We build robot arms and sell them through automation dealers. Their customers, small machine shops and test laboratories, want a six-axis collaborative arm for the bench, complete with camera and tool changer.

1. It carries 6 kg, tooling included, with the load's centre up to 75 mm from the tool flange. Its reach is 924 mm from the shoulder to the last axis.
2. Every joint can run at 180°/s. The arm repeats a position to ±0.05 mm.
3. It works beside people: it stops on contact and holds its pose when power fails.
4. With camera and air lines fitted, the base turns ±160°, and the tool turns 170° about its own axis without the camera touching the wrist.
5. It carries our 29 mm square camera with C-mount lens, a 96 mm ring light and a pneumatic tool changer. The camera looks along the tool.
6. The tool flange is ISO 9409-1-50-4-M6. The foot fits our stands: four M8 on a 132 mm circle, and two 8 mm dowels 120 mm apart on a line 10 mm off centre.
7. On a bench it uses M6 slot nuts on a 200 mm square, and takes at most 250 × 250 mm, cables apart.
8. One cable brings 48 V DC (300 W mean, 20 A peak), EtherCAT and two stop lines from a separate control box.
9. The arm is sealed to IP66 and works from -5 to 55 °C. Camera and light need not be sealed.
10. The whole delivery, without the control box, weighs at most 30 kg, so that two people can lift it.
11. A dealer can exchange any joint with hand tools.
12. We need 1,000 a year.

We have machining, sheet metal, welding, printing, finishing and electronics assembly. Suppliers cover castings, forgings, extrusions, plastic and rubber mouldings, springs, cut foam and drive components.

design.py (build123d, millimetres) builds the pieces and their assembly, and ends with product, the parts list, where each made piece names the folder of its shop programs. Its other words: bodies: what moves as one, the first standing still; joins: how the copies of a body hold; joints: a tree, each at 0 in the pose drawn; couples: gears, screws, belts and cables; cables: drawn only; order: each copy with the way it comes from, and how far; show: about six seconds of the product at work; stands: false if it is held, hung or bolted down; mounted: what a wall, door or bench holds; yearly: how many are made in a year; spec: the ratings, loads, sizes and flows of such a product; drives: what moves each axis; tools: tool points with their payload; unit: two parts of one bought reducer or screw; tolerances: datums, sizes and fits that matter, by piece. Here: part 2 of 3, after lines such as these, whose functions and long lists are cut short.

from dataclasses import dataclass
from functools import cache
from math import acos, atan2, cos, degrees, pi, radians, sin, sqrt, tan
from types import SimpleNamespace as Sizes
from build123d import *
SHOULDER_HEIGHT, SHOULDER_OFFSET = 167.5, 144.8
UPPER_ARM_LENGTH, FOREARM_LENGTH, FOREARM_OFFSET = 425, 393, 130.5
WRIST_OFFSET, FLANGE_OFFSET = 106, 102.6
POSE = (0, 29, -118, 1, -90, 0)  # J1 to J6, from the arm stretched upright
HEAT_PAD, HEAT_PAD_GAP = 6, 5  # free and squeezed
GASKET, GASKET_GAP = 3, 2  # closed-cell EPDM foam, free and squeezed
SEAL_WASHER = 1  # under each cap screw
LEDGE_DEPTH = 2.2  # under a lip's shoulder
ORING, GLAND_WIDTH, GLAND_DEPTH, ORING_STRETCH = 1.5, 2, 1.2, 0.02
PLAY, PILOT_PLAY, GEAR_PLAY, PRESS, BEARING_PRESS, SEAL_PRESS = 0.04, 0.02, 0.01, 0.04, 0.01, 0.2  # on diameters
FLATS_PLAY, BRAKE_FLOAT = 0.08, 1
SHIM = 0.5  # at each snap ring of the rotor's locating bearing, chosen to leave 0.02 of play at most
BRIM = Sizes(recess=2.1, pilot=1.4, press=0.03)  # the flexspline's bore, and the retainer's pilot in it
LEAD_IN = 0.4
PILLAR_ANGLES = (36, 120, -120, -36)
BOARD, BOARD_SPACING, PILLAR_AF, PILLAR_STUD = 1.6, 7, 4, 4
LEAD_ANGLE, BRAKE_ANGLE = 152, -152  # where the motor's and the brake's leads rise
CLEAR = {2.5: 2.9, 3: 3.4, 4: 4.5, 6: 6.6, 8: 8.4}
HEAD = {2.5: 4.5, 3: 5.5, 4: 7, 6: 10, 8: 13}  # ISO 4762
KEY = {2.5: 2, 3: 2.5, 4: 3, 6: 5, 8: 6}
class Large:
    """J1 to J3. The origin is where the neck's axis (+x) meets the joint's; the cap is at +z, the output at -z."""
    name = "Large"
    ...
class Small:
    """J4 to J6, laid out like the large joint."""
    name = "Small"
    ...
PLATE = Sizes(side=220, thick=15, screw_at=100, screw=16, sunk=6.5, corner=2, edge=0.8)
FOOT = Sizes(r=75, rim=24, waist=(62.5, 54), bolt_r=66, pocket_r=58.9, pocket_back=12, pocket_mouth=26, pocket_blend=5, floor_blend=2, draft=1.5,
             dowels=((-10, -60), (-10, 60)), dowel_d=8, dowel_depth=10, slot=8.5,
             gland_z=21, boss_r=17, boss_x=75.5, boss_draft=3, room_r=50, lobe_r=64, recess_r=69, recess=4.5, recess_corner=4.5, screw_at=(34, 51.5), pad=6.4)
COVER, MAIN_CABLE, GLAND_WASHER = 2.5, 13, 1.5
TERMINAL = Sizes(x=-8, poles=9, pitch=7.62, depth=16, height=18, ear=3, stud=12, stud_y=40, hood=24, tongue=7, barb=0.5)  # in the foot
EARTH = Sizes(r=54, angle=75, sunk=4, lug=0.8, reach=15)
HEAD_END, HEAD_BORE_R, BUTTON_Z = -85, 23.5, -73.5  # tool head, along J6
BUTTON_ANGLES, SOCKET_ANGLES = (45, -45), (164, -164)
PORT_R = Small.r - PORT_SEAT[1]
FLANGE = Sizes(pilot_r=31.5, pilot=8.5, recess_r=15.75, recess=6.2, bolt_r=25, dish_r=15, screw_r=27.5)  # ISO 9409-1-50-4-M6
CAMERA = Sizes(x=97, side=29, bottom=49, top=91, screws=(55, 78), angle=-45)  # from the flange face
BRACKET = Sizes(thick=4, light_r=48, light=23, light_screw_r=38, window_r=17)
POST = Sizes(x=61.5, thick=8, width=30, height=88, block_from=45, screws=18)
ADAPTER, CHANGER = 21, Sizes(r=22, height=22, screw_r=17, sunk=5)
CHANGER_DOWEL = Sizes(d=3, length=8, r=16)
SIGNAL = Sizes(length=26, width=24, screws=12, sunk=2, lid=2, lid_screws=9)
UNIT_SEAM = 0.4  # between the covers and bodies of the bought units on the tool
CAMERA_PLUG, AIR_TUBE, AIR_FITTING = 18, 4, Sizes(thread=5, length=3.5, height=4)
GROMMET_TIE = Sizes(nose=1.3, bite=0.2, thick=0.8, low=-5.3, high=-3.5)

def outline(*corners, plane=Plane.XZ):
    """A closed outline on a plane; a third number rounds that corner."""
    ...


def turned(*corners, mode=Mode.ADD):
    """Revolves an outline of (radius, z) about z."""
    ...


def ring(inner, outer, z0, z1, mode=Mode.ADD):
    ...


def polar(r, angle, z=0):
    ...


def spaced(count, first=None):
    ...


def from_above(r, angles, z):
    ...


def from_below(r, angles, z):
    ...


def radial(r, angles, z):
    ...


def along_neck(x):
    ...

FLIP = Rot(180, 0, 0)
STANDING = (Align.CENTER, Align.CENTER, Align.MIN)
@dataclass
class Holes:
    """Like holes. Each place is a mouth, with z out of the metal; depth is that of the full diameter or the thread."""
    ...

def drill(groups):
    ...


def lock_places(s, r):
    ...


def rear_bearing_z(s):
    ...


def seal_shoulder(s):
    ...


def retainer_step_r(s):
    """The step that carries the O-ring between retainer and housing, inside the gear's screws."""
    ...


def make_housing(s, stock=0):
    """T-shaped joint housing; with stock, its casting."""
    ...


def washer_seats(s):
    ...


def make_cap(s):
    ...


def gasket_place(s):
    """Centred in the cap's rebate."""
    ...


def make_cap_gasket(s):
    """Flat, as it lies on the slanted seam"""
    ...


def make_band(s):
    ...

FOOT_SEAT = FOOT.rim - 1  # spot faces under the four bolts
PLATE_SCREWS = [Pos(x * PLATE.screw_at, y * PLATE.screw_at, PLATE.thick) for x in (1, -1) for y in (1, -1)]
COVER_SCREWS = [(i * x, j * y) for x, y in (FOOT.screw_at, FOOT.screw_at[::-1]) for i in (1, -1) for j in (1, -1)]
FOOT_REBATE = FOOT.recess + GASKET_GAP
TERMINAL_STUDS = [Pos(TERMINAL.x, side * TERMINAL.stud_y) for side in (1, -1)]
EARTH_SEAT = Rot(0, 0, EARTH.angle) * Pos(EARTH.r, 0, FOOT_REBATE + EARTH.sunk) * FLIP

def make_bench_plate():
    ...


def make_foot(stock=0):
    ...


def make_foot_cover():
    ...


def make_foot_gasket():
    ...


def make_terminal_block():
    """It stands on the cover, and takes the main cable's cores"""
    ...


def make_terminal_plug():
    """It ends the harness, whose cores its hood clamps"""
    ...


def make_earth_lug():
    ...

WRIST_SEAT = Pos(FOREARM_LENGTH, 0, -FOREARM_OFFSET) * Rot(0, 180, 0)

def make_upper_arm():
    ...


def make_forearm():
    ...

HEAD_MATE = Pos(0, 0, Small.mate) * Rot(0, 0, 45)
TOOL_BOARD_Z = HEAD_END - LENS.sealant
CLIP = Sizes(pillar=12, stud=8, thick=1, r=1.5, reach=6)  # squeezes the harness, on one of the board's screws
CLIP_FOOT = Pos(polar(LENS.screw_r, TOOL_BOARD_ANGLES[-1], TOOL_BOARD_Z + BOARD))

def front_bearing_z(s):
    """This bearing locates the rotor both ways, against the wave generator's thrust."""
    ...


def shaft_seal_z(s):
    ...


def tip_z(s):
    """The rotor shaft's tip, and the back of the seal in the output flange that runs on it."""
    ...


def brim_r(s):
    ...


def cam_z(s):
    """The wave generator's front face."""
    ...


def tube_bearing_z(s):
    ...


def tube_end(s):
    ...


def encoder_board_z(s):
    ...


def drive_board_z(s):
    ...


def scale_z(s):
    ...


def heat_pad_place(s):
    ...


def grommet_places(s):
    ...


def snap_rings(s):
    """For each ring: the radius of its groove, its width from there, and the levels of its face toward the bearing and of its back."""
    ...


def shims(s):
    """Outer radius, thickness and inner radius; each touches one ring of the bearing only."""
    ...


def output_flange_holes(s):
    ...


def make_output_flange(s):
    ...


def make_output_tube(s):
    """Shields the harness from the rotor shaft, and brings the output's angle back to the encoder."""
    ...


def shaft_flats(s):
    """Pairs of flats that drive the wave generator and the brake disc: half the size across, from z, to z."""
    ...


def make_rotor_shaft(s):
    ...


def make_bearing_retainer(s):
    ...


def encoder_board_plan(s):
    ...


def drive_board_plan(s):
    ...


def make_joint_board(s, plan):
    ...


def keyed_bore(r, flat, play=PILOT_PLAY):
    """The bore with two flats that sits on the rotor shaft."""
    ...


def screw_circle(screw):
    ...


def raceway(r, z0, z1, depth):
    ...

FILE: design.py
def make_wave_generator(s):
    g, hub_r = s.gear, s.shaft.nose_r + 3
    with BuildPart() as cam:
        turned((0, cam_z(s)), (hub_r + 2, cam_z(s)), (hub_r + 2, g.front + 1), (g.cup_r - 0.1, g.front + 1), (g.cup_r - 0.1, g.ring), (hub_r, g.ring), (hub_r, g.hub), (0, g.hub))
        ring(g.cup_r - 3, g.cup_r - 1, g.ring - 1, g.ring, mode=Mode.SUBTRACT)
        keyed_bore(s.shaft.nose_r, s.shaft.flat, play=0)
    return cam.part


def make_flexspline(s):
    g, skin, r, web = s.gear, 0.5, brim_r(s), s.gear.back - BRIM.recess
    with BuildPart() as hat:
        turned((g.cup_r, g.front + 1), (g.cup_r + skin, g.front + 1), (g.cup_r + skin, web - skin), (r, web - skin), (r, g.brim), (g.r - GEAR_PLAY / 2, g.brim),
               (g.r - GEAR_PLAY / 2, g.back), (r, g.back), (r, web), (g.cup_r, web))
        screw_circle(s.gear_screw)
    return hat.part


def make_circular_spline(s):
    """Its face has a groove for an O-ring, inside the screws."""
    g, groove = s.gear, s.gear_oring
    with BuildPart() as spline:
        ring(g.cup_r + 0.7, g.ring_r, g.front, g.ring)
        ring(groove.r, groove.r + groove.width, g.front, g.front + groove.depth, mode=Mode.SUBTRACT)
        screw_circle(s.output_screw)
    return spline.part


def roller_ring_holes(s):
    screw = s.output_screw
    return {"output threads": Holes(from_below(screw.r, spaced(screw.count, screw.first), s.gear.ring), screw.d, 2.6 * screw.d, "tap")}


def make_roller_inner_ring(s):
    """Its collar, ground with the raceway, centres the circular spline."""
    g, collar_r, rim = s.gear, s.gear.ring_r + GEAR_PLAY / 2, s.gear.ring - 2.5
    with BuildPart() as inner:
        turned((g.cup_r + 1.2, g.ring), (collar_r, g.ring), (collar_r, rim + LEAD_IN), (collar_r + LEAD_IN, rim), (g.race_r, rim),
               *raceway(g.race_r, g.ring + 1, g.brim, 2)[1:], (g.cup_r + 1.2, g.brim))
        drill(roller_ring_holes(s))
    return inner.part


def make_roller_outer_ring(s):
    g = s.gear
    with BuildPart() as outer:
        turned((g.r - GEAR_PLAY / 2, g.ring + 1), *raceway(g.race_r + PLAY, g.ring + 1, g.brim, 2), (g.r - GEAR_PLAY / 2, g.brim))
        screw_circle(s.gear_screw)
    return outer.part


def make_bearing_ring(bore_r, bearing, outer):
    edge = bearing.r if outer else bore_r
    with BuildPart() as race:
        turned((edge, 0, 0.3), *raceway(bore_r + 0.4 * (bearing.r - bore_r) + outer * PLAY, 0, bearing.width, 0.25 * (bearing.r - bore_r)), (edge, bearing.width, 0.3))
    return race.part


def make_stator(s):
    """Shrunk in tightly enough to stay so at 80 C."""
    m, bore_r = s.motor, s.motor.gap_r + 0.5
    with BuildPart() as stator:
        ring(bore_r, m.r + m.shrink / 2, m.front, m.back)
        with BuildSketch(Plane.YZ.offset(bore_r + 1.2)) as coil:
            with Locations((0, (m.front + m.back) / 2)):
                RectangleRounded(5.6 * bore_r / m.slots, m.back - m.front + 2 * m.turns, 3)
        coil = extrude(amount=m.r - bore_r - 3.4, mode=Mode.PRIVATE)
        with PolarLocations(0, m.slots, LEAD_ANGLE):
            add(coil)
    return stator.part


def make_rotor(s):
    m = s.motor
    with BuildPart() as rotor:
        ring(m.rotor_r, m.gap_r, m.front, m.back)
        with PolarLocations(m.gap_r, m.poles):  # gaps between the magnets
            Box(3, 1, 100, mode=Mode.SUBTRACT)
    return rotor.part


def make_brake_body(s):
    """Coil body, armature and pressure plate, on three spacers."""
    b, top = s.brake, s.web_z + s.brake.height
    with BuildPart() as brake:
        ring(s.shaft.r + 2.5, b.r, s.web_z, top)
        ring(0, b.r, top - 3.6, top - 1.5, mode=Mode.SUBTRACT)
        ring(0, b.r, top - 5.4, top - 5.1, mode=Mode.SUBTRACT)
        with Locations(from_above(b.screw_r, spaced(3, 0), top - 3.5)):
            Cylinder(CLEAR[b.screw] / 2 + 0.8, 6)
            Cylinder(CLEAR[b.screw] / 2, 40, mode=Mode.SUBTRACT)
    return brake.part


def motor_ring_z(s):
    return s.shaft.end - 5


def make_brake_disc(s):
    """It floats on the flats both ways, so that armature and pressure plate both grip it."""
    top, hub_r, r = s.web_z + s.brake.height, s.shaft.r + 2, s.brake.screw_r - 3
    low, high = shaft_flats(s)[1][1] + BRAKE_FLOAT, motor_ring_z(s) - BRAKE_FLOAT
    with BuildPart() as disc:
        turned((0, low), (hub_r, low), (hub_r, top - 3.4), (r, top - 3.4), (r, top - 1.7), (hub_r, top - 1.7), (hub_r, high), (0, high))
        keyed_bore(s.shaft.r, s.shaft.flat)
    return disc.part


def motor_ring_screw(s):
    return radial(s.shaft.r - s.shaft.flat + 3, [0], motor_ring_z(s) + 2.4)[0]


def make_motor_encoder_ring(s):
    """Its lip seats on the shaft's end, which sets the air gap."""
    e, end, hub_r = s.motor_scale, s.shaft.end, s.shaft.r - s.shaft.flat + 3
    with BuildPart() as disc:
        ring(0, hub_r, motor_ring_z(s), end)
        keyed_bore(s.shaft.r, s.shaft.flat)
        ring(s.shaft.r - 2, e.outer_r, end, end + 1)
        ring(e.inner_r, e.outer_r, end, scale_z(s))
        with Locations(motor_ring_screw(s)):
            Cylinder(2.5 / 2, 8, mode=Mode.SUBTRACT)
    return disc.part


def make_output_encoder_ring(s):
    """Bonded on. Its lip seats on the tube's end, which sets the air gap, and rounds the tube's mouth."""
    r, bore_r, end, top = s.tube.r + PLAY / 2, s.tube.bore_r, tube_end(s), scale_z(s)
    hub_r, low = s.tube.r + 1.2, s.shaft.end - 1.5
    with BuildPart() as disc:
        turned((r, low + 0.3), (r + 0.3, low), (hub_r, low), (hub_r, end + 1), (bore_r, end + 1, 0.9), (bore_r, end), (r, end))
        ring(hub_r, s.output_scale.outer_r, top - 2, top)
    return disc.part


def make_lip_seal(shaft_r, r, width):
    """Its back is at z = 0."""
    with BuildPart() as seal:
        turned((shaft_r + 0.6, 0), (r + SEAL_PRESS / 2, 0), (r + SEAL_PRESS / 2, width), (r - 1.2, width), (r - 1.2, 1.2), (shaft_r + 1.6, 1.2), (shaft_r + 1.2, width - 0.6),
               (shaft_r + 0.3, width - 0.6), (shaft_r - 0.15, width - 1.3))
    return seal.part


def make_cable_bush(s):
    """Lines the mouth of the output tube, where the harness twists."""
    r, z = s.tube.bore_r + 0.2, s.hub_z
    with BuildPart() as bush:
        turned((r - 0.8, z + 8), (r - 0.4, z + 8), (r, z + 7.5), (r, z), (r + 2.5, z), (r + 2.5, z - 1), (r - 0.8, z - 1, 0.8))
    return bush.part


def make_grommet(s):
    """Its nose is narrower than the harness and is tied shut round it; then it snaps into the drive board, so that no twist or pull reaches the plugs."""
    r, grip_r, top, tie = s.grommet.r + 0.1, s.grommet.grip_r, BOARD + 0.8, GROMMET_TIE
    with BuildPart() as grommet:
        turned((grip_r, tie.low - 0.2), (grip_r + tie.nose, tie.low - 0.2), (grip_r + tie.nose, tie.high + 0.2), (r + 0.5, -0.6), (r + 0.5, 0), (r, 0), (r, BOARD),
               (r + 1, BOARD), (r + 1, top), (r - 0.5, top), (r - 1.5, BOARD), (grip_r, -2))
    return grommet.part


def make_grommet_tie(s):
    tie = GROMMET_TIE
    r = s.grommet.grip_r + tie.nose - tie.bite
    with BuildPart() as strap:
        ring(r, r + tie.thick, tie.low, tie.high)
        with Locations((0, r + 1, tie.high)):
            Box(2.8, 1.8, 2.4, align=(Align.CENTER, Align.CENTER, Align.MAX))
    return strap.part


def make_harness_clip():
    """Its loop lies along x."""
    with BuildPart() as clip:
        with Locations((0, CLIP.reach / 2 - 1.5)):
            Box(6, CLIP.reach + 3, CLIP.thick, align=STANDING)
        Hole(2.7 / 2)
        with Locations(Pos(0, CLIP.reach, CLIP.r + CLIP.thick) * along_neck(0)):
            Cylinder(CLIP.r + 0.8, 6)
            Cylinder(CLIP.r, 6, mode=Mode.SUBTRACT)
    return clip.part


def make_wave_spring(s):
    # Free it stands about 3 high; here it is pressed to 0.2 over its room
    r, high, strip = s.bearing.r, 1.4, 0.3
    wave = [(r * (k / 2 + side / 10), high * (k % 2)) for k in range(-2, 3) for side in (-1, 1)]
    with BuildPart() as spring:
        extrude(outline(*wave, *((x, z + strip) for x, z in wave[::-1])), r + 1, both=True)
        ring(r - 1.7, r - PLAY / 2, -1, 3, mode=Mode.INTERSECT)
    return spring.part


def make_circlip(groove_r, width, z0, z1):
    # Width is positive for a shaft, negative for a bore. The DIN 471 clip has lugs too
    with BuildPart() as clip:
        revolve(outline((groove_r, z0), (groove_r + width, z0), (groove_r + width, z1), (groove_r, z1)), Axis.Z, 330)
    return clip.part


def make_oring(r, cord=ORING):
    """As it is stretched onto its step of radius r."""
    with BuildPart() as oring:
        Torus(r + cord / 2, cord / 2)
    return oring.part


# ---------------------------------------------------------------- standard parts
def shank(d, length):
    return [(d / 2, 0.1 * d - length), (0.4 * d, -length), (0, -length)]


def hexagon(across, z0, z1, mode=Mode.ADD):
    with BuildSketch(Plane.XY.offset(z0)) as plan:
        RegularPolygon(across / 2, 6, major_radius=False)
    extrude(plan.sketch, z1 - z0, mode=mode)


def make_cap_screw(d, length):
    with BuildPart() as screw:
        turned((0, d), (HEAD[d] / 2 - 0.1 * d, d), (HEAD[d] / 2, 0.9 * d), (HEAD[d] / 2, 0), (d / 2, 0), *shank(d, length))
        hexagon(KEY[d], 0.45 * d, d, Mode.SUBTRACT)
    return screw.part


def make_countersunk_screw(d, length):
    with BuildPart() as screw:
        turned((0, 0), (1.12 * d, 0), (d / 2, -0.62 * d), *shank(d, length))
        hexagon(KEY[d] - 0.5, -0.44 * d, 0, Mode.SUBTRACT)
    return screw.part


def make_button_screw(d, length):
    with BuildPart() as screw:
        turned((0, 0.55 * d), (0.6 * d, 0.55 * d, d / 2), (0.95 * d, 0.12 * d), (0.95 * d, 0), (d / 2, 0), *shank(d, length))
        hexagon(KEY[d] - 0.5, 0.22 * d, d, Mode.SUBTRACT)
    return screw.part


def make_set_screw():
    with BuildPart() as screw:
        turned((0, 0), (1.25, 0), *shank(2.5, 3))
        hexagon(1.3, -1.2, 0, Mode.SUBTRACT)
    return screw.part


def make_dowel(d, length):
    with BuildPart() as pin:
        ring(0, d / 2, 0, length)
        chamfer(pin.edges().filter_by(GeomType.CIRCLE), 0.1 * d)
    return pin.part


def make_disc(r, thick, bore_r=0):
    with BuildPart() as disc:
        ring(bore_r, r, 0, thick)
    return disc.part


def make_seal_washer(d):
    """Its rubber lip grips the screw, which keeps it captive."""
    with BuildPart() as washer:
        ring(d / 2 - 0.05, HEAD[d] / 2 + 0.25, 0, SEAL_WASHER)
        ring(d / 2 - 0.05, HEAD[d] / 2 - 0.3, -0.1, SEAL_WASHER + 0.1)
    return washer.part


def make_lock_nut():
    with BuildPart() as nut:
        hexagon(5.5, 0, 2.4)
        turned((0, 2.4), (2.6, 2.4), (2.6, 4, 0.5), (0, 4))
        Hole(3 / 2)
    return nut.part


def make_pillar(length, stud):
    with BuildPart() as pillar:
        hexagon(PILLAR_AF, 0, length)
        turned((0, 0), (1.25, 0), *shank(2.5, stud))
        ring(0, 1.25, length - 5.5, length, mode=Mode.SUBTRACT)
    return pillar.part


def make_cable_gland():
    with BuildPart() as gland:
        turned((7, -8), (10, -8), (10, 0), (13.5, 0), (13.5, 1), (10, 1), (10, 8), (11.5, 8), (11.5, 22, 4), (7, 22))
        hexagon(26, 1, 5)
        hexagon(24, 8, 17)
        ring(0, 7, 0, 22, mode=Mode.SUBTRACT)
        ring(MAIN_CABLE / 2, 7, 10, 20)  # its seal, which grips the cable
    return gland.part


def make_tool_button():
    with BuildPart() as button:
        turned((0, -15), (3, -15), (3, -10), (4, -10), (4, 0), (5.5, 0), (5.5, 0.6), (4.2, 2), (3.2, 2), (3.2, 3.4, 0.8), (0, 3.4))
    return button.part


def make_tool_socket():
    with BuildPart() as socket:
        turned((0, -15), (3, -15), (3, -10), (4, -10), (4, 0), (5, 0), (5, 5.5), (3.5, 5.5), (3.5, 1), (2.6, 1), (2.6, 4.5), (0, 4.5))
        with Locations(from_above(1.7, spaced(8), 4.5)):
            Cylinder(0.35, 5, mode=Mode.SUBTRACT)
    return socket.part


# ---------------------------------------------------------------- tooling (origin: the flange face; +x: toward the camera)
ADAPTER_END = -BRACKET.thick - ADAPTER
CHANGER_END = ADAPTER_END - CHANGER.height
TOOL_SCREW_SEAT = -12
TOOL_DOWEL = polar(FLANGE.bolt_r, -CAMERA.angle)
LIGHT_SCREWS = [Pos(CAMERA.x, 0, 0) * p for p in from_above(BRACKET.light_screw_r, spaced(4), 0)]
POST_SCREWS = [Pos(POST.x + POST.thick / 2, y * POST.screws / 2, 0) * FLIP for y in (1, -1)]
AIR_PORTS = [Vector(x, y * 18, ADAPTER_END - 8) for x, y in ((-2, 1), (6, -1), (-6, -1))]
AIR_MOUTHS = [Plane(p, z_dir=(0, p.Y, 0)).location for p in AIR_PORTS]
CHANGER_DOWEL_PLACE = Pos(CHANGER_DOWEL.r, 0, ADAPTER_END)
SIGNAL_FACE = 2 - CHANGER.r
SLEEVE = Sizes(width=40, thick=11, tied=30, mouth=20, play=0.5, strands=4)  # a flat braid, gathered under the ties and at its mouth
SLEEVE_MOUTH, SLEEVE_BEND = Vector(52, 56, -46), Vector(10, 81, -54)
TIE = Sizes(width=3.6, thick=1.2, head=(4.5, 6, 6))
RED_TUBE = [Vector(p) for p in ((40, 54, -26), (10, 46, -12), (-28, 32, -7), (-44, 0, -10), (-34, -36, -18))]  # the upper of the two
TUBE_PITCH, TIED_AT = AIR_TUBE + 0.2, 2


def camera_screw_places(x):
    return [Pos(x, 0, z) * Rot(0, -90, 0) for z in CAMERA.screws]


def bracket_plan():
    small, big = FLANGE.pilot_r + 1, BRACKET.light_r
    lean = (big - small) / CAMERA.x
    side = [(x - r * lean, r * sqrt(1 - lean * lean)) for x, r in ((0, small), (CAMERA.x, big))]
    with BuildSketch() as plan:
        with BuildLine():
            upper, lower = Line(*side), Line(*((x, -y) for x, y in side))
            ThreePointArc(upper @ 0, (-small, 0), lower @ 0)
            ThreePointArc(upper @ 1, (CAMERA.x + big, 0), lower @ 1)
        make_face()
    return plan.sketch


def bracket_holes():
    through = BRACKET.thick + 0.3
    return {"tool screws": Holes(from_below(FLANGE.bolt_r, spaced(4, 0), -BRACKET.thick), CLEAR[6], through),
            "dowel hole": Holes([Pos(TOOL_DOWEL - (0, 0, BRACKET.thick)) * FLIP], 6.1, through, "ream"),
            "light screws": Holes([Pos(0, 0, -BRACKET.thick) * p * FLIP for p in LIGHT_SCREWS], CLEAR[3], through),
            "post screws": Holes([Pos(0, 0, -BRACKET.thick) * p for p in POST_SCREWS], CLEAR[4], through, sink=9.36)}


def make_camera_bracket():
    with BuildPart() as bracket:
        extrude(bracket_plan(), BRACKET.thick, dir=(0, 0, -1))
        Hole(FLANGE.recess_r + 0.05)
        with Locations((CAMERA.x, 0)):
            Hole(BRACKET.window_r)
        drill(bracket_holes())
    return bracket.part


def post_holes():
    return {"camera screws": Holes(camera_screw_places(POST.x), CLEAR[3], POST.thick + 0.3), "foot threads": Holes(POST_SCREWS, 4, 9.5, "tap")}


def make_camera_post():
    with BuildPart() as post:
        with Locations((POST.x, 0, 0)):
            Box(POST.thick, POST.width, POST.height, align=(Align.MIN, Align.CENTER, Align.MIN))
        drill(post_holes())
    return post.part


BLOCK_X, CAMERA_BACK = POST.x + POST.thick, CAMERA.x - CAMERA.side / 2


def block_holes():
    return {"camera screws": Holes(camera_screw_places(BLOCK_X), CLEAR[3], CAMERA_BACK - BLOCK_X + 0.3)}


def make_camera_block():
    with BuildPart() as block:
        with Locations((BLOCK_X, 0, POST.block_from)):
            Box(CAMERA_BACK - BLOCK_X, POST.width, POST.height - POST.block_from, align=(Align.MIN, Align.CENTER, Align.MIN))
        drill(block_holes())
    return block.part


def adapter_corners():
    r, spigot_r = FLANGE.pilot_r, FLANGE.recess_r - PLAY / 2
    return [(10, ADAPTER_END + LEAD_IN), (10 + LEAD_IN, ADAPTER_END), (r - 0.5, ADAPTER_END), (r, ADAPTER_END + 0.5), (r, -BRACKET.thick),
            (spigot_r, -BRACKET.thick), (spigot_r, 4), (spigot_r - 0.5, 4.5), (10, 4.5)]


def adapter_holes():
    return {"tool screws": Holes(from_below(FLANGE.bolt_r, spaced(4, 0), ADAPTER_END), CLEAR[6], ADAPTER + 0.3, counterbore=(10.5, TOOL_SCREW_SEAT - ADAPTER_END)),
            "changer dowel": Holes([CHANGER_DOWEL_PLACE * FLIP], CHANGER_DOWEL.d, CHANGER_DOWEL.length / 2, "ream"),
            "changer threads": Holes(from_below(CHANGER.screw_r, spaced(4), ADAPTER_END), 4, 9.2, "tap"),
            "dowel seat": Holes([Pos(TOOL_DOWEL - (0, 0, BRACKET.thick))], 6, 7, "ream")}


def make_changer_adapter():
    with BuildPart() as adapter:
        turned(*adapter_corners())
        drill(adapter_holes())
    return adapter.part


def signal_screw_places(x):
    return [Pos(x, side * SIGNAL.screws / 2, ADAPTER_END - CHANGER.height / 2) * Rot(0, -90, 0) for side in (1, -1)]


def changer_holes():
    """The screws' heads lie under the face on which the tool's half seats"""
    return {"screws": Holes(from_below(CHANGER.screw_r, spaced(4), CHANGER_END), CLEAR[4], CHANGER.height + 0.3, counterbore=(7.5, CHANGER.sunk)),
            "module threads": Holes(signal_screw_places(SIGNAL_FACE), 3, 7, "tap"),
            "air threads": Holes(AIR_MOUTHS, AIR_FITTING.thread, AIR_FITTING.length + 1.5, "tap")}


def unit_seam(plan, above):
    extrude(Pos(0, 0, above) * (plan - offset(plan, -UNIT_SEAM, mode=Mode.PRIVATE)), UNIT_SEAM, mode=Mode.SUBTRACT)


def make_tool_changer():
    """The robot's half: body with air ports, and the locking spigot."""
    with BuildPart() as changer:
        with BuildSketch(Plane.XY.offset(CHANGER_END)) as plan:
            Circle(CHANGER.r + 1)
            Rectangle(2 * CHANGER.r - 4, 36, mode=Mode.INTERSECT)
        extrude(amount=CHANGER.height)
        unit_seam(plan.sketch, CHANGER.height - 3)
        ring(0, 10 - PLAY / 2, ADAPTER_END, ADAPTER_END + 2)
        turned((0, CHANGER_END), (10, CHANGER_END), (10, CHANGER_END - 9), (8, CHANGER_END - 12), (0, CHANGER_END - 12))
        drill(changer_holes())
        with BuildSketch(CHANGER_DOWEL_PLACE):  # the pilot centres it, and this slot clocks it
            SlotCenterToCenter(0.6, CHANGER_DOWEL.d + PILOT_PLAY)
        extrude(amount=-CHANGER_DOWEL.length / 2 - 0.5, mode=Mode.SUBTRACT)
        with Locations([Pos(p) * Rot(90, 0, 0) for p in ((7, 18, ADAPTER_END - 15), (-7, 18, ADAPTER_END - 15))]):
            Cylinder(2.2, 8, mode=Mode.SUBTRACT)
    return changer.part


def make_air_fitting():
    f = AIR_FITTING
    with BuildPart() as fitting:
        turned((0, f.height), (3.8, f.height), (3.8, f.height - 0.8), (2.8, f.height - 0.8), (2.8, f.height - 1.5), (4, f.height - 1.5), (4, 0), (f.thread / 2, 0),
               *shank(f.thread, f.length))
        ring(0, AIR_TUBE / 2, 1, f.height, mode=Mode.SUBTRACT)
        hexagon(2, -f.length, 1, Mode.SUBTRACT)
    return fitting.part


def make_signal_module():
    middle, height = SIGNAL_FACE - SIGNAL.length / 2, CHANGER.height - 1
    with BuildPart() as module:
        with BuildSketch(Plane((middle, 0, CHANGER_END))) as plan:
            Rectangle(SIGNAL.length, SIGNAL.width)
            fillet(plan.vertices().group_by(Axis.X)[0], 2)
        extrude(amount=height)
        unit_seam(plan.sketch, height - SIGNAL.lid)
        with Locations(Pos(middle, SIGNAL.width / 2, CHANGER_END + height - 5) * Rot(90, 0, 0)), GridLocations(SIGNAL.lid_screws, 0, 2, 1):  # the lid's screws
            Cylinder(1.6, 2)
            Box(0.5, 4, 2, mode=Mode.SUBTRACT)
        drill({"screws": Holes(signal_screw_places(SIGNAL_FACE - SIGNAL.length), CLEAR[3], SIGNAL.length + 0.3, counterbore=(6, SIGNAL.sunk))})
    return module.part


def camera_holes():
    return {"threads": Holes(camera_screw_places(CAMERA_BACK), 3, 4.5, "tap")}


def make_camera():
    with BuildPart() as camera:
        with BuildSketch(Plane((CAMERA.x, 0, CAMERA.bottom))):
            RectangleRounded(CAMERA.side, CAMERA.side, 2)
        extrude(amount=CAMERA.top - CAMERA.bottom)
        with Locations((CAMERA.x, 0, CAMERA.bottom - 7)):  # C-mount
            Cylinder(14, 14)
            Cylinder(12.7, 14, mode=Mode.SUBTRACT)
        with Locations((CAMERA.x + 8, 0, CAMERA.top)):  # data plug, with its flange and two jack screws
            Box(10, 16, 16, align=STANDING)
            Box(8, 26, 4, align=STANDING)
            with GridLocations(0, 21, 1, 2):
                Cylinder(2, 18, align=STANDING)
        drill(camera_holes())
    return camera.part


def make_camera_plug():
    with BuildPart() as plug:
        turned((0, 0), (5, 0), (5, 6), (5.5, 6), (5.5, 13), (4.5, 14), (4.5, CAMERA_PLUG), (0, CAMERA_PLUG))
        for z in (8, 10.5):  # grip of the locking sleeve
            ring(5.1, 6, z, z + 0.6, mode=Mode.SUBTRACT)
    return plug.part


def make_plug_boot():
    with BuildPart() as boot:
        turned((2, 0), (5.5, 0), (5.5, 5, 2), (3.6, 10), (2.6, 10))
    return boot.part

def make_camera_lens():
    """z = 0 is the C-mount's shoulder."""
    with BuildPart() as lens:
        turned((0, 4), (12.7, 4), (12.7, 0), (16, 0), (17, -1), (17, -10), (16.2, -10), (16.2, -15), (17, -15), (17, -25), (14.5, -27), (14.5, -38), (12.5, -38), (11, -35), (0, -36))
        for z in (-4, -17.5):  # the rings of iris and focus
            ring(17 - UNIT_SEAM, 18, z, z + UNIT_SEAM, mode=Mode.SUBTRACT)
        with Locations(radial(19, [10], -7) + radial(19, [10], -20)):  # their locking screws
            Cylinder(1.8, 6)
    return lens.part


def ring_light_holes():
    return {"threads": Holes([Pos(0, 0, -BRACKET.thick) * p for p in LIGHT_SCREWS], 3, 7, "tap")}


def make_ring_light():
    with BuildPart() as light:
        with Locations((CAMERA.x, 0, -BRACKET.thick - BRACKET.light / 2)):
            Cylinder(BRACKET.light_r, BRACKET.light)
            Cone(BRACKET.light_r - 6, 22, BRACKET.light, mode=Mode.SUBTRACT)
        with BuildSketch(Plane((CAMERA.x, 0, -BRACKET.thick - BRACKET.light))):  # the diffuser's rim
            Circle(BRACKET.light_r - 1)
            Circle(BRACKET.light_r - 6, mode=Mode.SUBTRACT)
        extrude(amount=-2)
        unit_seam(Pos(CAMERA.x, 0, -BRACKET.thick - BRACKET.light) * Face(Wire.make_circle(BRACKET.light_r)), 2)
        drill(ring_light_holes())
    return light.part


def sleeve_x(r):
    """The middle of the sleeve, where it lies flat on a link of radius r."""
    return r + SLEEVE.thick / 2 + SLEEVE.play


def make_cable_tie(r, heads):
    """Two linked ties, round a link of radius r along z, and round the sleeve on its +x side. heads: their places, as shares of the way round from the sleeve."""
    edge, edge_r = Vector(sleeve_x(r), (SLEEVE.tied - SLEEVE.thick) / 2), sleeve_x(r) - r
    lean = degrees(atan2(edge.Y, edge.X) + acos((r - edge_r) / edge.length))
    with BuildPart() as tie:
        with BuildSketch():
            for more, mode in ((TIE.thick, Mode.ADD), (0, Mode.SUBTRACT)):
                with BuildLine():
                    back = Line((edge.X + edge_r + more, 0), edge + (edge_r + more, 0))
                    corner = CenterArc(edge, edge_r + more, 0, lean)
                    span = Line(corner @ 1, polar(r + more, lean))
                    wrap = CenterArc((0, 0), r + more, lean, 180 - lean)
                    mirror(about=Plane.XZ)
                make_face(mode=mode)
        extrude(amount=TIE.width / 2, both=True)
        half = Wire([back, corner, span, wrap])
        for share in heads:
            place = Plane(half @ abs(2 * share), x_dir=(half % abs(2 * share)).cross(Vector(0, 0, 1))).location
            with Locations((FLIP if share < 0 else Pos()) * place * Pos(0.4, 0)):
                Box(*TIE.head, align=(Align.MIN, Align.CENTER, Align.CENTER))
    return tie.part


def make_sleeve_tie():
    """It closes the braid's mouth."""
    with BuildPart() as tie:
        ring(SLEEVE.mouth / 2, SLEEVE.mouth / 2 + TIE.thick, -TIE.width / 2, TIE.width / 2)
        with Locations((SLEEVE.mouth / 2 + 2.5, 0)):
            Box(*TIE.head)
    return tie.part


def make_tube_tie():
    """It holds the two red air tubes together."""
    with BuildPart() as tie:
        with BuildSketch():
            SlotCenterToCenter(TUBE_PITCH, AIR_TUBE + 2)
            SlotCenterToCenter(TUBE_PITCH, AIR_TUBE - 0.3, mode=Mode.SUBTRACT)
        extrude(amount=1.25, both=True)
        with Locations((TUBE_PITCH + 2, 0)):
            Box(3.5, 4.5, 4.5)
    return tie.part


# ---------------------------------------------------------------- where the modules stand
BENCH = Pos(0, 0, PLATE.screw + PLATE.sunk - PLATE.thick)  # its top; the plate's screws go into its slot nuts, which are left out
BASE = BENCH * Pos(0, 0, PLATE.thick)
OUT1 = BASE * Pos(0, 0, SHOULDER_HEIGHT)
CASE1 = OUT1 * Rot(0, 0, 180 + POSE[0])
OUT2 = CASE1 * along_neck(SHOULDER_OFFSET)
CASE2 = OUT2 * Rot(0, 0, 180 + POSE[1])
CASE3 = CASE2 * Pos(UPPER_ARM_LENGTH, 0, 0) * Rot(0, 0, 180)
OUT3 = CASE3 * Rot(0, 0, 180 + POSE[2])
CASE4 = OUT3 * WRIST_SEAT
OUT4 = CASE4 * Rot(0, 0, 180 + POSE[3])
CASE5 = OUT4 * along_neck(WRIST_OFFSET).inverse()
OUT5 = CASE5 * Rot(0, 0, 180 + POSE[4])
CASE6 = OUT5 * along_neck(WRIST_OFFSET).inverse()
TOOL = CASE6 * Rot(0, 0, 180 + POSE[5])
OUT6 = TOOL * HEAD_MATE * Pos(0, 0, -Small.mate)
TOOLING = TOOL * Pos(0, 0, -FLANGE_OFFSET) * Rot(0, 0, CAMERA.angle)
UPPER_ARM = CASE2 * along_neck(UPPER_ARM_LENGTH / 2)
GLAND = BASE * radial(FOOT.boss_x + GLAND_WASHER, [0], FOOT.gland_z)[0]
ON_COVER = BASE * Pos(0, 0, FOOT.recess)


@dataclass
class Module:
    """One joint: where its housing and its output flange lie, and the links that carry them."""
    name: str
    size: type
    number: int  # among those of its size
    case: Location
    out: Location
    case_body: str
    out_body: str

    @property
    def rotor(self):
        return self.case * Rot(0, 0, 160)  # set screw toward the low side of the seam

    @property
    def rotor_body(self):
        return f"{self.name} rotor"

    def one(self, piece):
        return f"{self.size.name} {piece}-{self.number}"

    def all(self, piece, count):
        return copies(f"{self.size.name} {piece}", count, self.number)


def copies(piece, count, lot=1):
    return [f"{piece}-{(lot - 1) * count + k + 1}" for k in range(count)]


LARGE = [Module("base", Large, 1, CASE1, OUT1, "turret", "foot"),
         Module("shoulder", Large, 2, CASE2, OUT2, "upper arm", "turret"),
         Module("elbow", Large, 3, CASE3, OUT3, "upper arm", "forearm")]
SMALL = [Module("wrist 1", Small, 1, CASE4, OUT4, "forearm", "inner wrist"),
         Module("wrist 2", Small, 2, CASE5, OUT5, "inner wrist", "outer wrist"),
         Module("wrist 3", Small, 3, CASE6, OUT6, "outer wrist", "tool")]
J1, J2, J3, J4, J5, J6 = MODULES = LARGE + SMALL
LINKS = ["foot", "turret", "upper arm", "forearm", "inner wrist", "outer wrist", "tool"]
# The lips with their bands: at each output, then at the fixed ends of the two arms
LIPS = {Large: [(j.out * Pos(0, 0, Large.mate), j.out_body) for j in LARGE] + [(j.case * along_neck(Large.neck), j.case_body) for j in (J2, J3)],
        Small: [(j.out * Pos(0, 0, Small.mate), j.out_body) for j in SMALL] + [(CASE4 * along_neck(Small.neck), J4.case_body)]}
# Cable ties: the place, and the link's radius there
FOREARM_TIES = [(OUT3 * Pos(0, 0, -FOREARM_OFFSET) * along_neck(x) * Rot(0, 0, angle), Small.r) for x, angle in ((110, 72), (320, 87))]
ARM_TIES = [(CASE2 * along_neck(x) * Rot(0, 0, 127), r) for x, r in ((139, 46), (300, 47.6))]
ELBOW_TIE_HEADS, WRIST_TIE_HEADS, ARM_TIE_HEADS = (0, 0.3), (0.02, -0.15), (0.3, -0.31)
SLEEVE_TIE = TOOLING * Plane(SLEEVE_MOUTH, z_dir=SLEEVE_BEND - SLEEVE_MOUTH).offset(4).location
TUBE_TIE = TOOLING * Pos(RED_TUBE[TIED_AT] - (0, 0, TUBE_PITCH / 2)) * Rot(0, 0, 42) * Rot(0, -90, 0)


# ---------------------------------------------------------------- wiring
def sockets(s):
    """Where the cores leave the plugs on a joint's boards, and the way that each plug faces."""
    def at_rim(angle, inset, side=0):
        return tuple(polar(s.board_r - inset, angle) + polar(side, angle + 90))[:2], angle

    both = {"brake": at_rim(BRAKE_ANGLE, 3), "encoder": at_rim(90, 3), "thermistor": at_rim(LEAD_ANGLE, 3, 2.2 * s.wire.phase)}
    if s is Large:
        return {**both, "motor": ((-40.5, 17), 125), "neck power": ((35.5, -4.2), 25), "tube power": ((0, 10), -90), "branch power": ((-19.5, 19.5), -45),
                "bus in": ((14.5, 13.5), -90), "bus out": ((27.5, 13.5), -90)}
    return {**both, "motor": at_rim(LEAD_ANGLE, 3.5), "neck power": ((16.5, -7.5), 0), "tube power": ((1.5, -10), 90), "second power": ((0, 10), -90),
            "branch power": ((0, -24.3), 0), "bus in": ((16.5, 6.5), 0), "bus out": ((-8.5, -5), 30)}


TOOL_SOCKETS = {"power": (-4, -3.5), "bus": (-3, 3.5), "button 1": (11.5, 11.5), "button 2": (11.5, -11.5),
                "data": (-12, 5), "data supply": (-11, 13), "signals": (-12, -5), "signal supply": (-11, -13)}
TOOL_SOCKET_Z = TOOL_BOARD_Z + BOARD + 4.3
# The harness is loose, fine-stranded FEP cores: +48 V and its return (doubled in the wrists), two twisted pairs for EtherCAT, one for the stop lines,
# and as far as J6 the standby core
PAIR, STANDBY_CORE, TOOL_CORE, MAIN_CORE, SENSOR_LEAD = 1.2, 0.8, 1, 3.2, 0.6
POWER_PLUG = 8
BUS_CORES, BUS_CONTACTS = [(PAIR, "green"), (PAIR, "green"), (PAIR, "yellow"), (STANDBY_CORE, "#8a2be2")], (-2.8, -0.6, 1.6, 3.3)
# Each bundle's supply cores, and where its cores lie when packed: 4.4, 4.1 and 3.3 across
ARM_BUNDLE = Sizes(power=Large.wire.power, a_pole=1, lanes=[(1.1, -0.1), (-1.1, -0.1), (-0.6, 1.5), (0.6, 1.5), (0.2, -1.6), (-0.8, -1.6)])
WRIST_BUNDLE = Sizes(power=Small.wire.power, a_pole=2, lanes=[(-0.1, 0), (1.3, -0.3), (0.9, 1), (0.3, -1.3), (-1.4, 0), (-1, -1.1), (-0.9, 1.1), (0, 1.6)])
TOOL_BUNDLE = Sizes(power=TOOL_CORE, a_pole=2, lanes=[(-1.1, -0.2), (0, 1.15), (-0.9, 0.75), (-0.1, 0.1), (0.8, -0.7), (-0.4, -1), (0.9, 0.5)])
NECK_LOOP = {Large: Sizes(x=55, y=29, top=37, z=26), Small: Sizes(x=35, y=18, top=21, z=13)}


def at(frame, *point):
    return (frame * Pos(*point)).position


def cable(d, finish, *stations, bend=None):
    """A cable from station to station (body, point), its corners rounded."""
    points = [p for _, p in stations]
    ways = [(b - a).normalized() for a, b in zip(points, points[1:])]
    through = [(*stations[0], ways[0])]
    for (body, p), come, go in zip(stations[1:], ways, ways[1:]):
        back = (bend or 3.3 * d) * tan(radians(come.get_angle(go)) / 2)
        through += [(body, p - come * back, come), (body, p + go * back, go)] if back > 0.5 else [(body, p, (come + go).normalized())]
    through.append((*stations[-1], ways[-1]))
    return {"d": d, "finish": finish, "through": [[body, list(p), list(way)] for body, p, way in through]}


def hose(d, finish, *stations):
    """A hose or sleeve that hangs in a smooth curve through its stations."""
    points = [Vector(p) for _, p in stations]
    ways = [(b - a).normalized() for a, b in zip(points, points[1:])]
    return {"d": d, "finish": finish,
            "through": [[body, list(p), list((a + b).normalized())] for (body, _), p, a, b in zip(stations, points, ways[:1] + ways, ways + ways[-1:])]}


def runs(line, station):
    """A hose's two runs, to and from the tie that grips it at that station."""
    return [{**line, "through": line["through"][part]} for part in (slice(station + 1), slice(station, None))]


def braid(*stations):
    """A flat sleeve through stations (body, middle, the way across it, width)."""
    return [hose(SLEEVE.thick, "black fabric", *((body, Vector(p) + Vector(across).normalized() * (width - SLEEVE.thick) * (k / (SLEEVE.strands - 1) - 0.5))
                                                 for body, p, across, width in stations)) for k in range(SLEEVE.strands)]


def plug_z(s):
    return drive_board_z(s) + BOARD + s.wire.height


def on(body, frame, *points):
    return [(body, at(frame, p)) for p in points]


def contact(j, socket, side, ahead=0):
    """From a contact of a plug on the drive board, straight ahead for so far."""
    mouth, facing = sockets(j.size)[socket]
    start = -POWER_PLUG if j.size is Large and socket in ("motor", "neck power", "tube power") else 0
    return on(j.case_body, j.case * Pos(*mouth, plug_z(j.size)) * Rot(0, 0, facing), *((x, side, 0) for x in ([start, ahead] if ahead else [start])))


# An end of a harness section: the way from each core's contact to the bundle, and the bundle's stations from there on
def tube_end_of(j, bus):
    s = j.size
    if j is J3:
        power = [contact(j, "branch power", side, 4) for side in (-3, 3, -1, 1)]
    elif j is J6:  # over the unused outlet
        power = [contact(j, "branch power", side, 8 - side) + on(j.case_body, j.case, (6 - side, -13, plug_z(s) + 1.5)) for side in (-1.9, 1.9, -0.6, 0.6)]
    elif s is Large:
        power = [contact(j, "tube power", side) for side in (2.5, -2.5)]
    else:
        power = [contact(j, plug, side) for plug in ("tube power", "second power") for side in (-1, 1)]
    fans = power + [contact(j, bus, side, 9 if s is Large else 0) for side in BUS_CONTACTS]
    return fans, on(j.case_body, j.case, (0, 0, plug_z(s))) + on(j.out_body, j.case, (0, 0, s.hub_z))


def neck_end_of(j, bus):
    """A loop in the neck gives the slack for twisting and for plugging."""
    s, loop = j.size, NECK_LOOP[j.size]
    sides, ahead = ((2.5, -2.5), 0) if s is Large else ((-3, 3, -1, 1), 3.5)
    fans = [contact(j, "neck power", side, ahead) for side in sides] + [contact(j, bus, side, 4) for side in BUS_CONTACTS]
    return fans, on(j.case_body, j.case, (s.grommet.x, 0, plug_z(s)), (s.grommet.x, 0, loop.top), (loop.x, loop.y, loop.z), (loop.x, loop.y, 0), (loop.x, 0, 0))


def foot_end():
    """Its loop is long enough to plug it in from above, before the base joint is set down."""
    hood, z = TERMINAL.x - TERMINAL.depth / 2 - TERMINAL.hood, TERMINAL.height / 2
    return [[]] * len(ARM_BUNDLE.lanes), on("foot", ON_COVER, (hood, 0, z), (-56, 0, z), (-32, 28, 32), (28, 28, 36), (28, -28, 40), (0, -28, 43), (0, 0, 46))


def tool_end():
    """A loop in the tool head, up to the clip."""
    _, y, z = at(CLIP_FOOT, 0, CLIP.reach, CLIP.pillar + CLIP.thick + CLIP.r)
    pins = [Vector(TOOL_SOCKETS[plug]) + (1.25 * k, 0) for plug, places in (("power", (-1.5, 1.5, -0.5, 0.5)), ("bus", (2, 0, -2))) for k in places]
    fans = [on("tool", TOOL, p + (0, 0, TOOL_SOCKET_Z), p + (0, 0, z), (-16, p.Y, z)) for p in pins]
    return fans, on("tool", TOOL, (-15, y, z), (14, y, z), (14, 3, z + 1), (0, 0, z + 1))


def section(bundle, start, finish):
    """The cores between two ends. Each keeps its lane in the bundle round every corner."""
    spine, cores = start[1] + finish[1][::-1], []
    ways = [(b - a).normalized() for (_, a), (_, b) in zip(spine, spine[1:])]
    kinds = [(bundle.power, "red"), (bundle.power, "black")] * bundle.a_pole + BUS_CORES
    for lane, (d, colour), first, last in zip(bundle.lanes, kinds, start[0], finish[0]):
        shift, run = Plane((0, 0, 0), z_dir=ways[0]).from_local_coords(lane), []
        for (body, p), come, go in zip(spine, ways[:1] + ways, ways + ways[-1:]):
            shift -= come * shift.dot(come + go) / come.dot(come + go)
            run.append((body, p + shift))
        cores.append(cable(d, f"{colour} plastic", *first, *run, *last[::-1]))
    return cores


def harness():
    """Seven sections, each from one station's bus output to the next one's input."""
    return [*section(ARM_BUNDLE, foot_end(), tube_end_of(J1, "bus in")),
            *section(ARM_BUNDLE, neck_end_of(J1, "bus out"), tube_end_of(J2, "bus in")),
            *section(ARM_BUNDLE, neck_end_of(J2, "bus out"), neck_end_of(J3, "bus in")),
            *section(WRIST_BUNDLE, through_elbow(*tube_end_of(J3, "bus out")), neck_end_of(J4, "bus in")),
            *section(WRIST_BUNDLE, tube_end_of(J4, "bus out"), neck_end_of(J5, "bus in")),
            *section(WRIST_BUNDLE, tube_end_of(J5, "bus out"), neck_end_of(J6, "bus in")),
            *section(TOOL_BUNDLE, tube_end_of(J6, "bus out"), tool_end())]


def through_elbow(fans, stations):
    return fans, stations + on("forearm", CASE3, (0, 0, -FOREARM_OFFSET))


def main_cable():
    """Its screen ends in the gland, its cores at the terminal block and the earth lug."""
    t, mouth = TERMINAL, at(GLAND, 0, 0, -8)
    wires = [hose(MAIN_CABLE, "black rubber", *on("foot", GLAND, (0, 0, -8), (0, 0, 22), (0, 0, 40)), *on("foot", Pos(), (154, 16, 37), (168, 90, 22), (140, 181, 14), (90, 295, 14)))]
    lanes, poles = ((-3.6, 0), (-0.3, 1), (-1.3, -3), (0, -3), (1.3, -3), (2.4, -3)), (-4, -3, -1.5, 0.5, 2.5, 4)
    for (d, colour), lane, pole in zip([(MAIN_CORE, "red"), (MAIN_CORE, "black"), *BUS_CORES], lanes, poles):
        wires.append(cable(d, f"{colour} plastic", *on("foot", Pos(mouth), (0, *lane), (-12, *lane)),
                           *on("foot", ON_COVER, *((t.x + t.depth / 2 + x, pole * t.pitch, t.height / 2) for x in (8, 0)))))
    lug = on("foot", BASE * EARTH_SEAT * Pos(-EARTH.reach, 0, 2.3), (-12, 0, -24), (-12, 0, 0), (0, 0, 0))
    return wires + [cable(MAIN_CORE, "#9acd32 plastic", *on("foot", Pos(mouth), (0, 3.2, 1), (-12, 3.2, 1)), *lug)]


def joint_leads(j):
    """Three phases, two leads each from the winding's thermistor and the brake, and the encoder board's flat cable."""
    s, leads, rise = j.size, [], j.size.board_r + 2
    low, high = encoder_board_z(s) + BOARD + 1, drive_board_z(s) + BOARD + 1
    window = [(s.brake.r + s.wire.phase, z) for z in (s.motor.back + s.motor.turns, s.web_z + 3)]

    def lead(d, finish, angle, side, *corners, end=(), bend=None):
        leads.append(cable(d, finish, *on(j.case_body, j.case * Rot(0, 0, angle), *((r, side, z) for r, z in corners)), *end, bend=bend))

    for k, colour in enumerate(("yellow", "blue", "white"), -1):
        d, r = s.wire.phase, s.board_r + 1.7 * s.wire.phase
        lead(d, f"{colour} plastic", LEAD_ANGLE, 1.1 * d * k, *window, (r, s.web_z + 18), (r, plug_z(s)), end=contact(j, "motor", 3.5 * k if s is Large else 2 * k - 1))
    for side in (0.35, -0.35):
        lead(SENSOR_LEAD, "grey plastic", LEAD_ANGLE, 2.2 * s.wire.phase + side, *window, (rise, s.web_z + 18), (rise, low + 0.5), (s.board_r - 3, low + 0.5))
    for side in (0.6, -0.6):
        lead(s.wire.brake, "orange plastic", BRAKE_ANGLE, side, (s.brake.r, s.web_z + 4), (rise, s.web_z + 4), (rise, high + 1), (s.board_r - 3, high + 1))
    lead(0.3, "white plastic", 90, 0, (s.board_r - 3, low), (rise, low), (rise, high), (s.board_r - 3, high), bend=3)
    return leads


def tool_leads():
    """A socket's eight cores end in two plugs, each of which passes its threaded hole."""
    leads, plugs = [], (("button 1",) * 2, ("button 2",) * 2, ("data", "data supply"), ("signal supply", "signals"))
    for angle, pair in zip(BUTTON_ANGLES + SOCKET_ANGLES, plugs):
        d = 0.8 if angle in BUTTON_ANGLES else 1.5
        for plug, side in zip(pair, (0.6 * d, -0.6 * d)):
            ends = [polar(PORT_R - 15, angle, BUTTON_Z), *((*TOOL_SOCKETS[plug], z) for z in (BUTTON_Z, TOOL_SOCKET_Z))]
            leads.append(cable(d, "grey plastic", *on("tool", TOOL * Pos(polar(side, angle + 90)), *ends)))
    return leads


def dress_pack():
    """The sleeve, and what leaves it at the tool. Only its two ends and the four ties on the arms hold it: between them it hangs free, or slides on the bench."""
    def tooling(*points):
        return [("tool", at(TOOLING, p)) for p in points]

    def loose(body, *points):
        return [(body, p) for p in points]

    def hanging(body, *stations):
        return [(body, p, across, SLEEVE.width) for p, across in stations]

    def gathered(body, place, width):
        return body, place.position, place.position - at(place, 0, 1, 0), width

    def tied(body, ties):
        return [gathered(body, place * Pos(sleeve_x(r), 0, z), SLEEVE.tied) for place, r in ties[::-1] for z in (5, -5)]

    def into_fitting(k):
        return [at(AIR_MOUTHS[k], 0, 0, AIR_FITTING.height + z) for z in (5, 0)]

    mouth, top = SLEEVE_MOUTH, CAMERA.top
    # The slack for the wrists bows out past the cap of wrist 1
    wrist_loop = [*hanging("inner wrist", ((26, -367, 441), (4, -6, -8)), ((86, -372, 497), (8, -4, -4)), ((97, -355, 567), (10, 2, 0)), ((81, -314, 606), (9, 3, 3))),
                  *hanging("forearm", ((12, -199, 616), (9, 4, -1)))]
    # The slack for base and shoulder bows out behind the shoulder, and comes back along the bench
    base_loop = [*hanging("upper arm", ((-189, 101, 232), (8, 6, -2)), ((-228, 136, 184), (7, 7, 0))),
                 *hanging("turret", ((-372, 298, 150), (7, 6, 0)), ((-412, 346, 102), (4, 3, 0)), ((-403, 341, 54), (4, 3, 0)), ((-370, 308, 30), (4, 3, 0))),
                 *hanging("foot", ((-275, 205, 17), (5, 8, 1)), ((-229, 193, 14), (-1, 9, 0)), ((-188, 218, 14), (-8, 6, 0)))]
    sleeve = [gathered("tool", SLEEVE_TIE * Pos(0, 0, -4), SLEEVE.mouth), ("tool", at(TOOLING, SLEEVE_BEND), (1, -5, -8), SLEEVE.tied),
              *wrist_loop, *tied("forearm", FOREARM_TIES),
              *hanging("forearm", ((20, 156, 601), (8, -4, -3)), ((66, 196, 569), (6, -8, -1)), ((104, 248, 510), (6, -8, 0))),
              *hanging("upper arm", ((84, 275, 455), (4, -9, -1)), ((8, 271, 433), (1, -9, -4)), ((-104, 261, 450), (1, -9, -3)), ((-169, 221, 461), (8, -1, -3))),
              *tied("upper arm", ARM_TIES), *base_loop, *hanging("foot", ((-164, 300, 14), (-9, 5, 0)), ((-55, 446, 14), (-8, 6, 0)))]
    red_tubes = [hose(AIR_TUBE, "#f03c14 plastic", *tooling(mouth, *(p - (0, 0, drop) for p in RED_TUBE), AIR_PORTS[k] + (-8, -25, 2), *into_fitting(k)))
                 for k, drop in ((1, 0), (2, TUBE_PITCH))]
    return [*braid(*sleeve),
            # The signal module's lead hangs loose over the bench's edge; its slack below the bench is left out
            hose(5, "black rubber", *tooling((-38, 0, ADAPTER_END - 1), (-46, 0, -4)),
                 *loose("tool", (-78, -256, 485), (-59, -262, 468), (-68, -262, 430), (-80, -262, 400)),
                 *loose("foot", (-57, -262, 335), (-45, -262, 280), (-66, -262, 194), (-96, -262, 121), (-155, -262, 58), (-193, -262, 10))),
            hose(5, "black rubber", *tooling(mouth, (62, 58, -28), (80, 56, 8), (98, 36, 55), (106, 22, top + 18), (CAMERA.x + 12, 16, top + 52), (CAMERA.x + 8, 0, top + 36), (CAMERA.x + 8, 0, top + 16))),
            hose(4, "black rubber", *tooling(mouth, (66, 60, -30), (86, 58, 8), (104, 40, 55), (106, 30, top + 20), (98, 16, top + 44), (CAMERA.x - 8, 0, top + 32), (CAMERA.x - 8, 0, top + CAMERA_PLUG))),
            hose(3, "black rubber", *tooling(mouth, (42, 44, -30), (36, 28, -14), (CAMERA.x - BRACKET.light_r + 2, 14, -10))),
            hose(AIR_TUBE, "blue plastic", *tooling(mouth, (38, 52, -32), (8, 42, -33), *into_fitting(0))),
            *(run for tube in red_tubes for run in runs(tube, TIED_AT + 1))]


if __name__ == "__main__":
    def each(modules, piece, frame="case", places=(Pos(),)):
        return [getattr(j, frame) * place * piece for j in modules for place in places]

    def lips(s, piece, places=(Pos(),)):
        return [frame * place * piece for frame, _ in LIPS[s] for place in places]

    def several(frame, piece, places):
        return [frame * place * piece for place in places]

    def up(*levels):
        return [Pos(0, 0, z) for z in levels]

    L, S = Large, Small
    assembly = Compound(children=[
        BENCH * make_bench_plate(),  # Bench plate-1
        *several(BENCH * Pos(0, 0, -PLATE.sunk), make_cap_screw(6, PLATE.screw), PLATE_SCREWS),  # Bench screw
        *several(BASE, make_dowel(FOOT.dowel_d, 16), [Pos(*p, -9) for p in FOOT.dowels]),  # Foot dowel
        BASE * make_foot(),  # Foot-1
        *several(BASE, make_cap_screw(8, 35), from_above(FOOT.bolt_r, spaced(4), FOOT_SEAT)),  # Foot bolt
        BASE * Pos(0, 0, FOOT_REBATE - GASKET) * make_foot_gasket(),  # Foot gasket-1
        ON_COVER * Pos(0, 0, -COVER) * make_foot_cover(),  # Foot cover-1
        *several(ON_COVER, make_button_screw(3, 8), [Pos(*p, -COVER) * FLIP for p in COVER_SCREWS]),  # Cover screw
        *several(ON_COVER * Pos(0, 0, -COVER), make_disc(3 / 2, TERMINAL.stud), TERMINAL_STUDS),  # Terminal stud
        ON_COVER * make_terminal_block(),  # Terminal block-1
        ON_COVER * make_terminal_plug(),  # Terminal plug-1
        *several(ON_COVER * Pos(0, 0, TERMINAL.ear), make_lock_nut(), TERMINAL_STUDS),  # Terminal nut
        BASE * EARTH_SEAT * make_earth_lug(),  # Earth lug-1
        BASE * EARTH_SEAT * Pos(0, 0, EARTH.lug) * make_button_screw(4, 8),  # Earth screw-1
        GLAND * Pos(0, 0, -GLAND_WASHER) * make_disc(15, GLAND_WASHER, 10.1),  # Gland washer-1
        GLAND * make_cable_gland(),  # Cable gland-1
        UPPER_ARM * make_upper_arm(),  # Upper arm-1
        OUT3 * make_forearm(),  # Forearm-1
        *each(LARGE, make_housing(L)),  # Large housing
        *each(LARGE, make_cap(L)),  # Large cap
        *each(LARGE, make_cap_gasket(L), "case", [gasket_place(L)]),  # Large cap gasket
        *each(LARGE, make_cap_screw(L.cap_screw.d, L.cap_screw.short), "case", from_above(L.cap_screw.r, L.cap_screw.near, L.cap_screw.head)),  # Large short cap screw
        *each(LARGE, make_cap_screw(L.cap_screw.d, L.cap_screw.long), "case", from_above(L.cap_screw.r, L.cap_screw.far, L.cap_screw.head)),  # Large long cap screw
        *each(LARGE, make_seal_washer(L.cap_screw.d), "case", washer_seats(L)),  # Large sealing washer
        *lips(L, make_band(L)),  # Large band
        *lips(L, make_countersunk_screw(L.lock.d, L.lock.length), lock_places(L, L.lip_r - 0.2)),  # Large lock screw, thread lock
        *lips(L, make_dowel(L.dowel.d, L.dowel.length), [Pos(0, L.dowel.r, -LEDGE_DEPTH - L.dowel.length / 2)]),  # Large dowel
        *lips(L, make_oring(L.spigot_r - GLAND_WIDTH), up(GLAND_DEPTH / 2 - LEDGE_DEPTH)),  # Large O-ring
        *each(LARGE, make_output_flange(L), "out"),  # Large output flange
        *each(LARGE, make_output_tube(L), "out"),  # Large output tube
        *each(LARGE, make_cable_bush(L), "out"),  # Large cable bush
        *each(LARGE, make_cap_screw(L.output_screw.d, L.output_screw.length), "out", output_flange_holes(L)["output screws"].places),  # Large output screw, thread lock
        *each(LARGE, make_lip_seal(L.land_r, L.seal.r, L.seal.width), "case", up(seal_shoulder(L) - L.seal.width)),  # Large output seal
        *each(LARGE, make_lip_seal(L.shaft.tip_r, L.tip_seal.r, L.tip_seal.width), "out", up(tip_z(L))),  # Large tip seal
        *each(LARGE, make_oring(L.gear_oring.r, L.gear_oring.cord), "out", up(L.gear.front + L.gear_oring.depth / 2)),  # Large gear O-ring
        *each(LARGE, make_circular_spline(L), "out"),  # Large circular spline
        *each(LARGE, make_flexspline(L)),  # Large flexspline
        *each(LARGE, make_wave_generator(L), "rotor"),  # Large wave generator
        *each(LARGE, make_circlip(*snap_rings(L)["nose"]), "rotor"),  # Large shaft circlip
        *each(LARGE, make_roller_inner_ring(L), "out"),  # Large output bearing inner ring
        *each(LARGE, make_roller_outer_ring(L)),  # Large output bearing outer ring
        *each(LARGE, make_cap_screw(L.gear_screw.d, L.gear_screw.length), "case", from_below(L.gear_screw.r, spaced(L.gear_screw.count, L.gear_screw.first), L.gear.ring + 1)),  # Large gear screw, thread lock
        *each(LARGE, make_bearing_retainer(L)),  # Large bearing retainer
        *each(LARGE, make_oring(retainer_step_r(L)), "case", up(L.retainer_z + GLAND_DEPTH / 2)),  # Large retainer O-ring
        *each(LARGE, make_lip_seal(L.shaft.r, L.shaft_seal.r, L.shaft_seal.width), "case", [Pos(0, 0, shaft_seal_z(L) + L.shaft_seal.width) * FLIP]),  # Large shaft seal
        *each(LARGE, make_bearing_ring(L.shaft.r, L.bearing, False), "rotor", up(front_bearing_z(L), rear_bearing_z(L))),  # Large rotor bearing inner ring
        *each(LARGE, make_bearing_ring(L.shaft.r, L.bearing, True), "case", up(front_bearing_z(L), rear_bearing_z(L))),  # Large rotor bearing outer ring
        *each(LARGE, make_wave_spring(L), "case", up(rear_bearing_z(L) + L.bearing.width - 0.1)),  # Large wave spring
        *each(LARGE, make_rotor_shaft(L), "rotor"),  # Large rotor shaft
        *each(LARGE, make_rotor(L), "rotor"),  # Large rotor
        *each(LARGE, make_stator(L)),  # Large stator
        *each(LARGE, make_brake_body(L)),  # Large brake body
        *each(LARGE, make_brake_disc(L), "rotor"),  # Large brake disc
        *each(LARGE, make_cap_screw(L.brake.screw, L.brake.screw_length), "case", from_above(L.brake.screw_r, spaced(3, 0), L.web_z + L.brake.height)),  # Large brake screw, thread lock
        *each(LARGE, make_bearing_ring(L.tube.r, L.tube_bearing, False), "out", up(tube_bearing_z(L))),  # Large tube bearing inner ring
        *each(LARGE, make_bearing_ring(L.tube.r, L.tube_bearing, True), "rotor", up(tube_bearing_z(L))),  # Large tube bearing outer ring
        *each(LARGE, make_circlip(*snap_rings(L)["tail"]), "rotor"),  # Large tail snap ring
        *each(LARGE, make_circlip(*snap_rings(L)["shaft"]), "rotor"),  # Large shaft snap ring
        *each(LARGE, make_circlip(*snap_rings(L)["retainer"]), "case"),  # Large retainer snap ring
        *each(LARGE, make_disc(*shims(L)["shaft"]), "rotor", up(front_bearing_z(L) - SHIM)),  # Large shaft shim
        *each(LARGE, make_disc(*shims(L)["retainer"]), "case", up(front_bearing_z(L) - SHIM)),  # Large retainer shim
        *each(LARGE, make_motor_encoder_ring(L), "rotor"),  # Large motor encoder ring
        *each(LARGE, make_output_encoder_ring(L), "out"),  # Large output encoder ring
        *each(LARGE, make_set_screw(), "rotor", [motor_ring_screw(L)]),  # Large set screw, thread lock
        *each(LARGE, make_pillar(L.pillar, PILLAR_STUD), "case", from_above(L.pillar_r, PILLAR_ANGLES, L.web_z)),  # Large pillar
        *each(LARGE, make_joint_board(L, encoder_board_plan(L)), "case", up(encoder_board_z(L))),  # Large encoder board
        *each(LARGE, make_pillar(BOARD_SPACING, PILLAR_STUD + 1), "case", from_above(L.pillar_r, PILLAR_ANGLES, encoder_board_z(L) + BOARD)),  # Large spacer
        *each(LARGE, make_joint_board(L, drive_board_plan(L)), "case", up(drive_board_z(L))),  # Large drive board
        *each(LARGE, make_cap_screw(2.5, 6), "case", from_above(L.pillar_r, PILLAR_ANGLES, drive_board_z(L) + BOARD)),  # Large board screw
        *each(LARGE, make_grommet(L), "case", grommet_places(L)),  # Large grommet
        *each(LARGE, make_grommet_tie(L), "case", grommet_places(L)),  # Large grommet tie
        *each(LARGE, make_disc(L.heat_pad.r, HEAT_PAD), "case", [heat_pad_place(L)]),  # Large heat pad
        *each(SMALL, make_housing(S)),  # Small housing
        *each(SMALL, make_cap(S)),  # Small cap
        *each(SMALL, make_cap_gasket(S), "case", [gasket_place(S)]),  # Small cap gasket
        *each(SMALL, make_cap_screw(S.cap_screw.d, S.cap_screw.short), "case", from_above(S.cap_screw.r, S.cap_screw.near, S.cap_screw.head)),  # Small short cap screw
        *each(SMALL, make_cap_screw(S.cap_screw.d, S.cap_screw.long), "case", from_above(S.cap_screw.r, S.cap_screw.far, S.cap_screw.head)),  # Small long cap screw

        *each(SMALL, make_seal_washer(S.cap_screw.d), "case", washer_seats(S)),  # Small sealing washer
        *lips(S, make_band(S)),  # Small band
        *lips(S, make_countersunk_screw(S.lock.d, S.lock.length), lock_places(S, S.lip_r - 0.2)),  # Small lock screw, thread lock
        *lips(S, make_dowel(S.dowel.d, S.dowel.length), [Pos(0, S.dowel.r, -LEDGE_DEPTH - S.dowel.length / 2)]),  # Small dowel
        *lips(S, make_oring(S.spigot_r - GLAND_WIDTH), up(GLAND_DEPTH / 2 - LEDGE_DEPTH)),  # Small O-ring
        *each(SMALL, make_output_flange(S), "out"),  # Small output flange
        *each(SMALL, make_output_tube(S), "out"),  # Small output tube
        *each(SMALL, make_cable_bush(S), "out"),  # Small cable bush
        *each(SMALL, make_cap_screw(S.output_screw.d, S.output_screw.length), "out", output_flange_holes(S)["output screws"].places),  # Small output screw, thread lock
        *each(SMALL, make_lip_seal(S.land_r, S.seal.r, S.seal.width), "case", up(seal_shoulder(S) - S.seal.width)),  # Small output seal
        *each(SMALL, make_lip_seal(S.shaft.tip_r, S.tip_seal.r, S.tip_seal.width), "out", up(tip_z(S))),  # Small tip seal
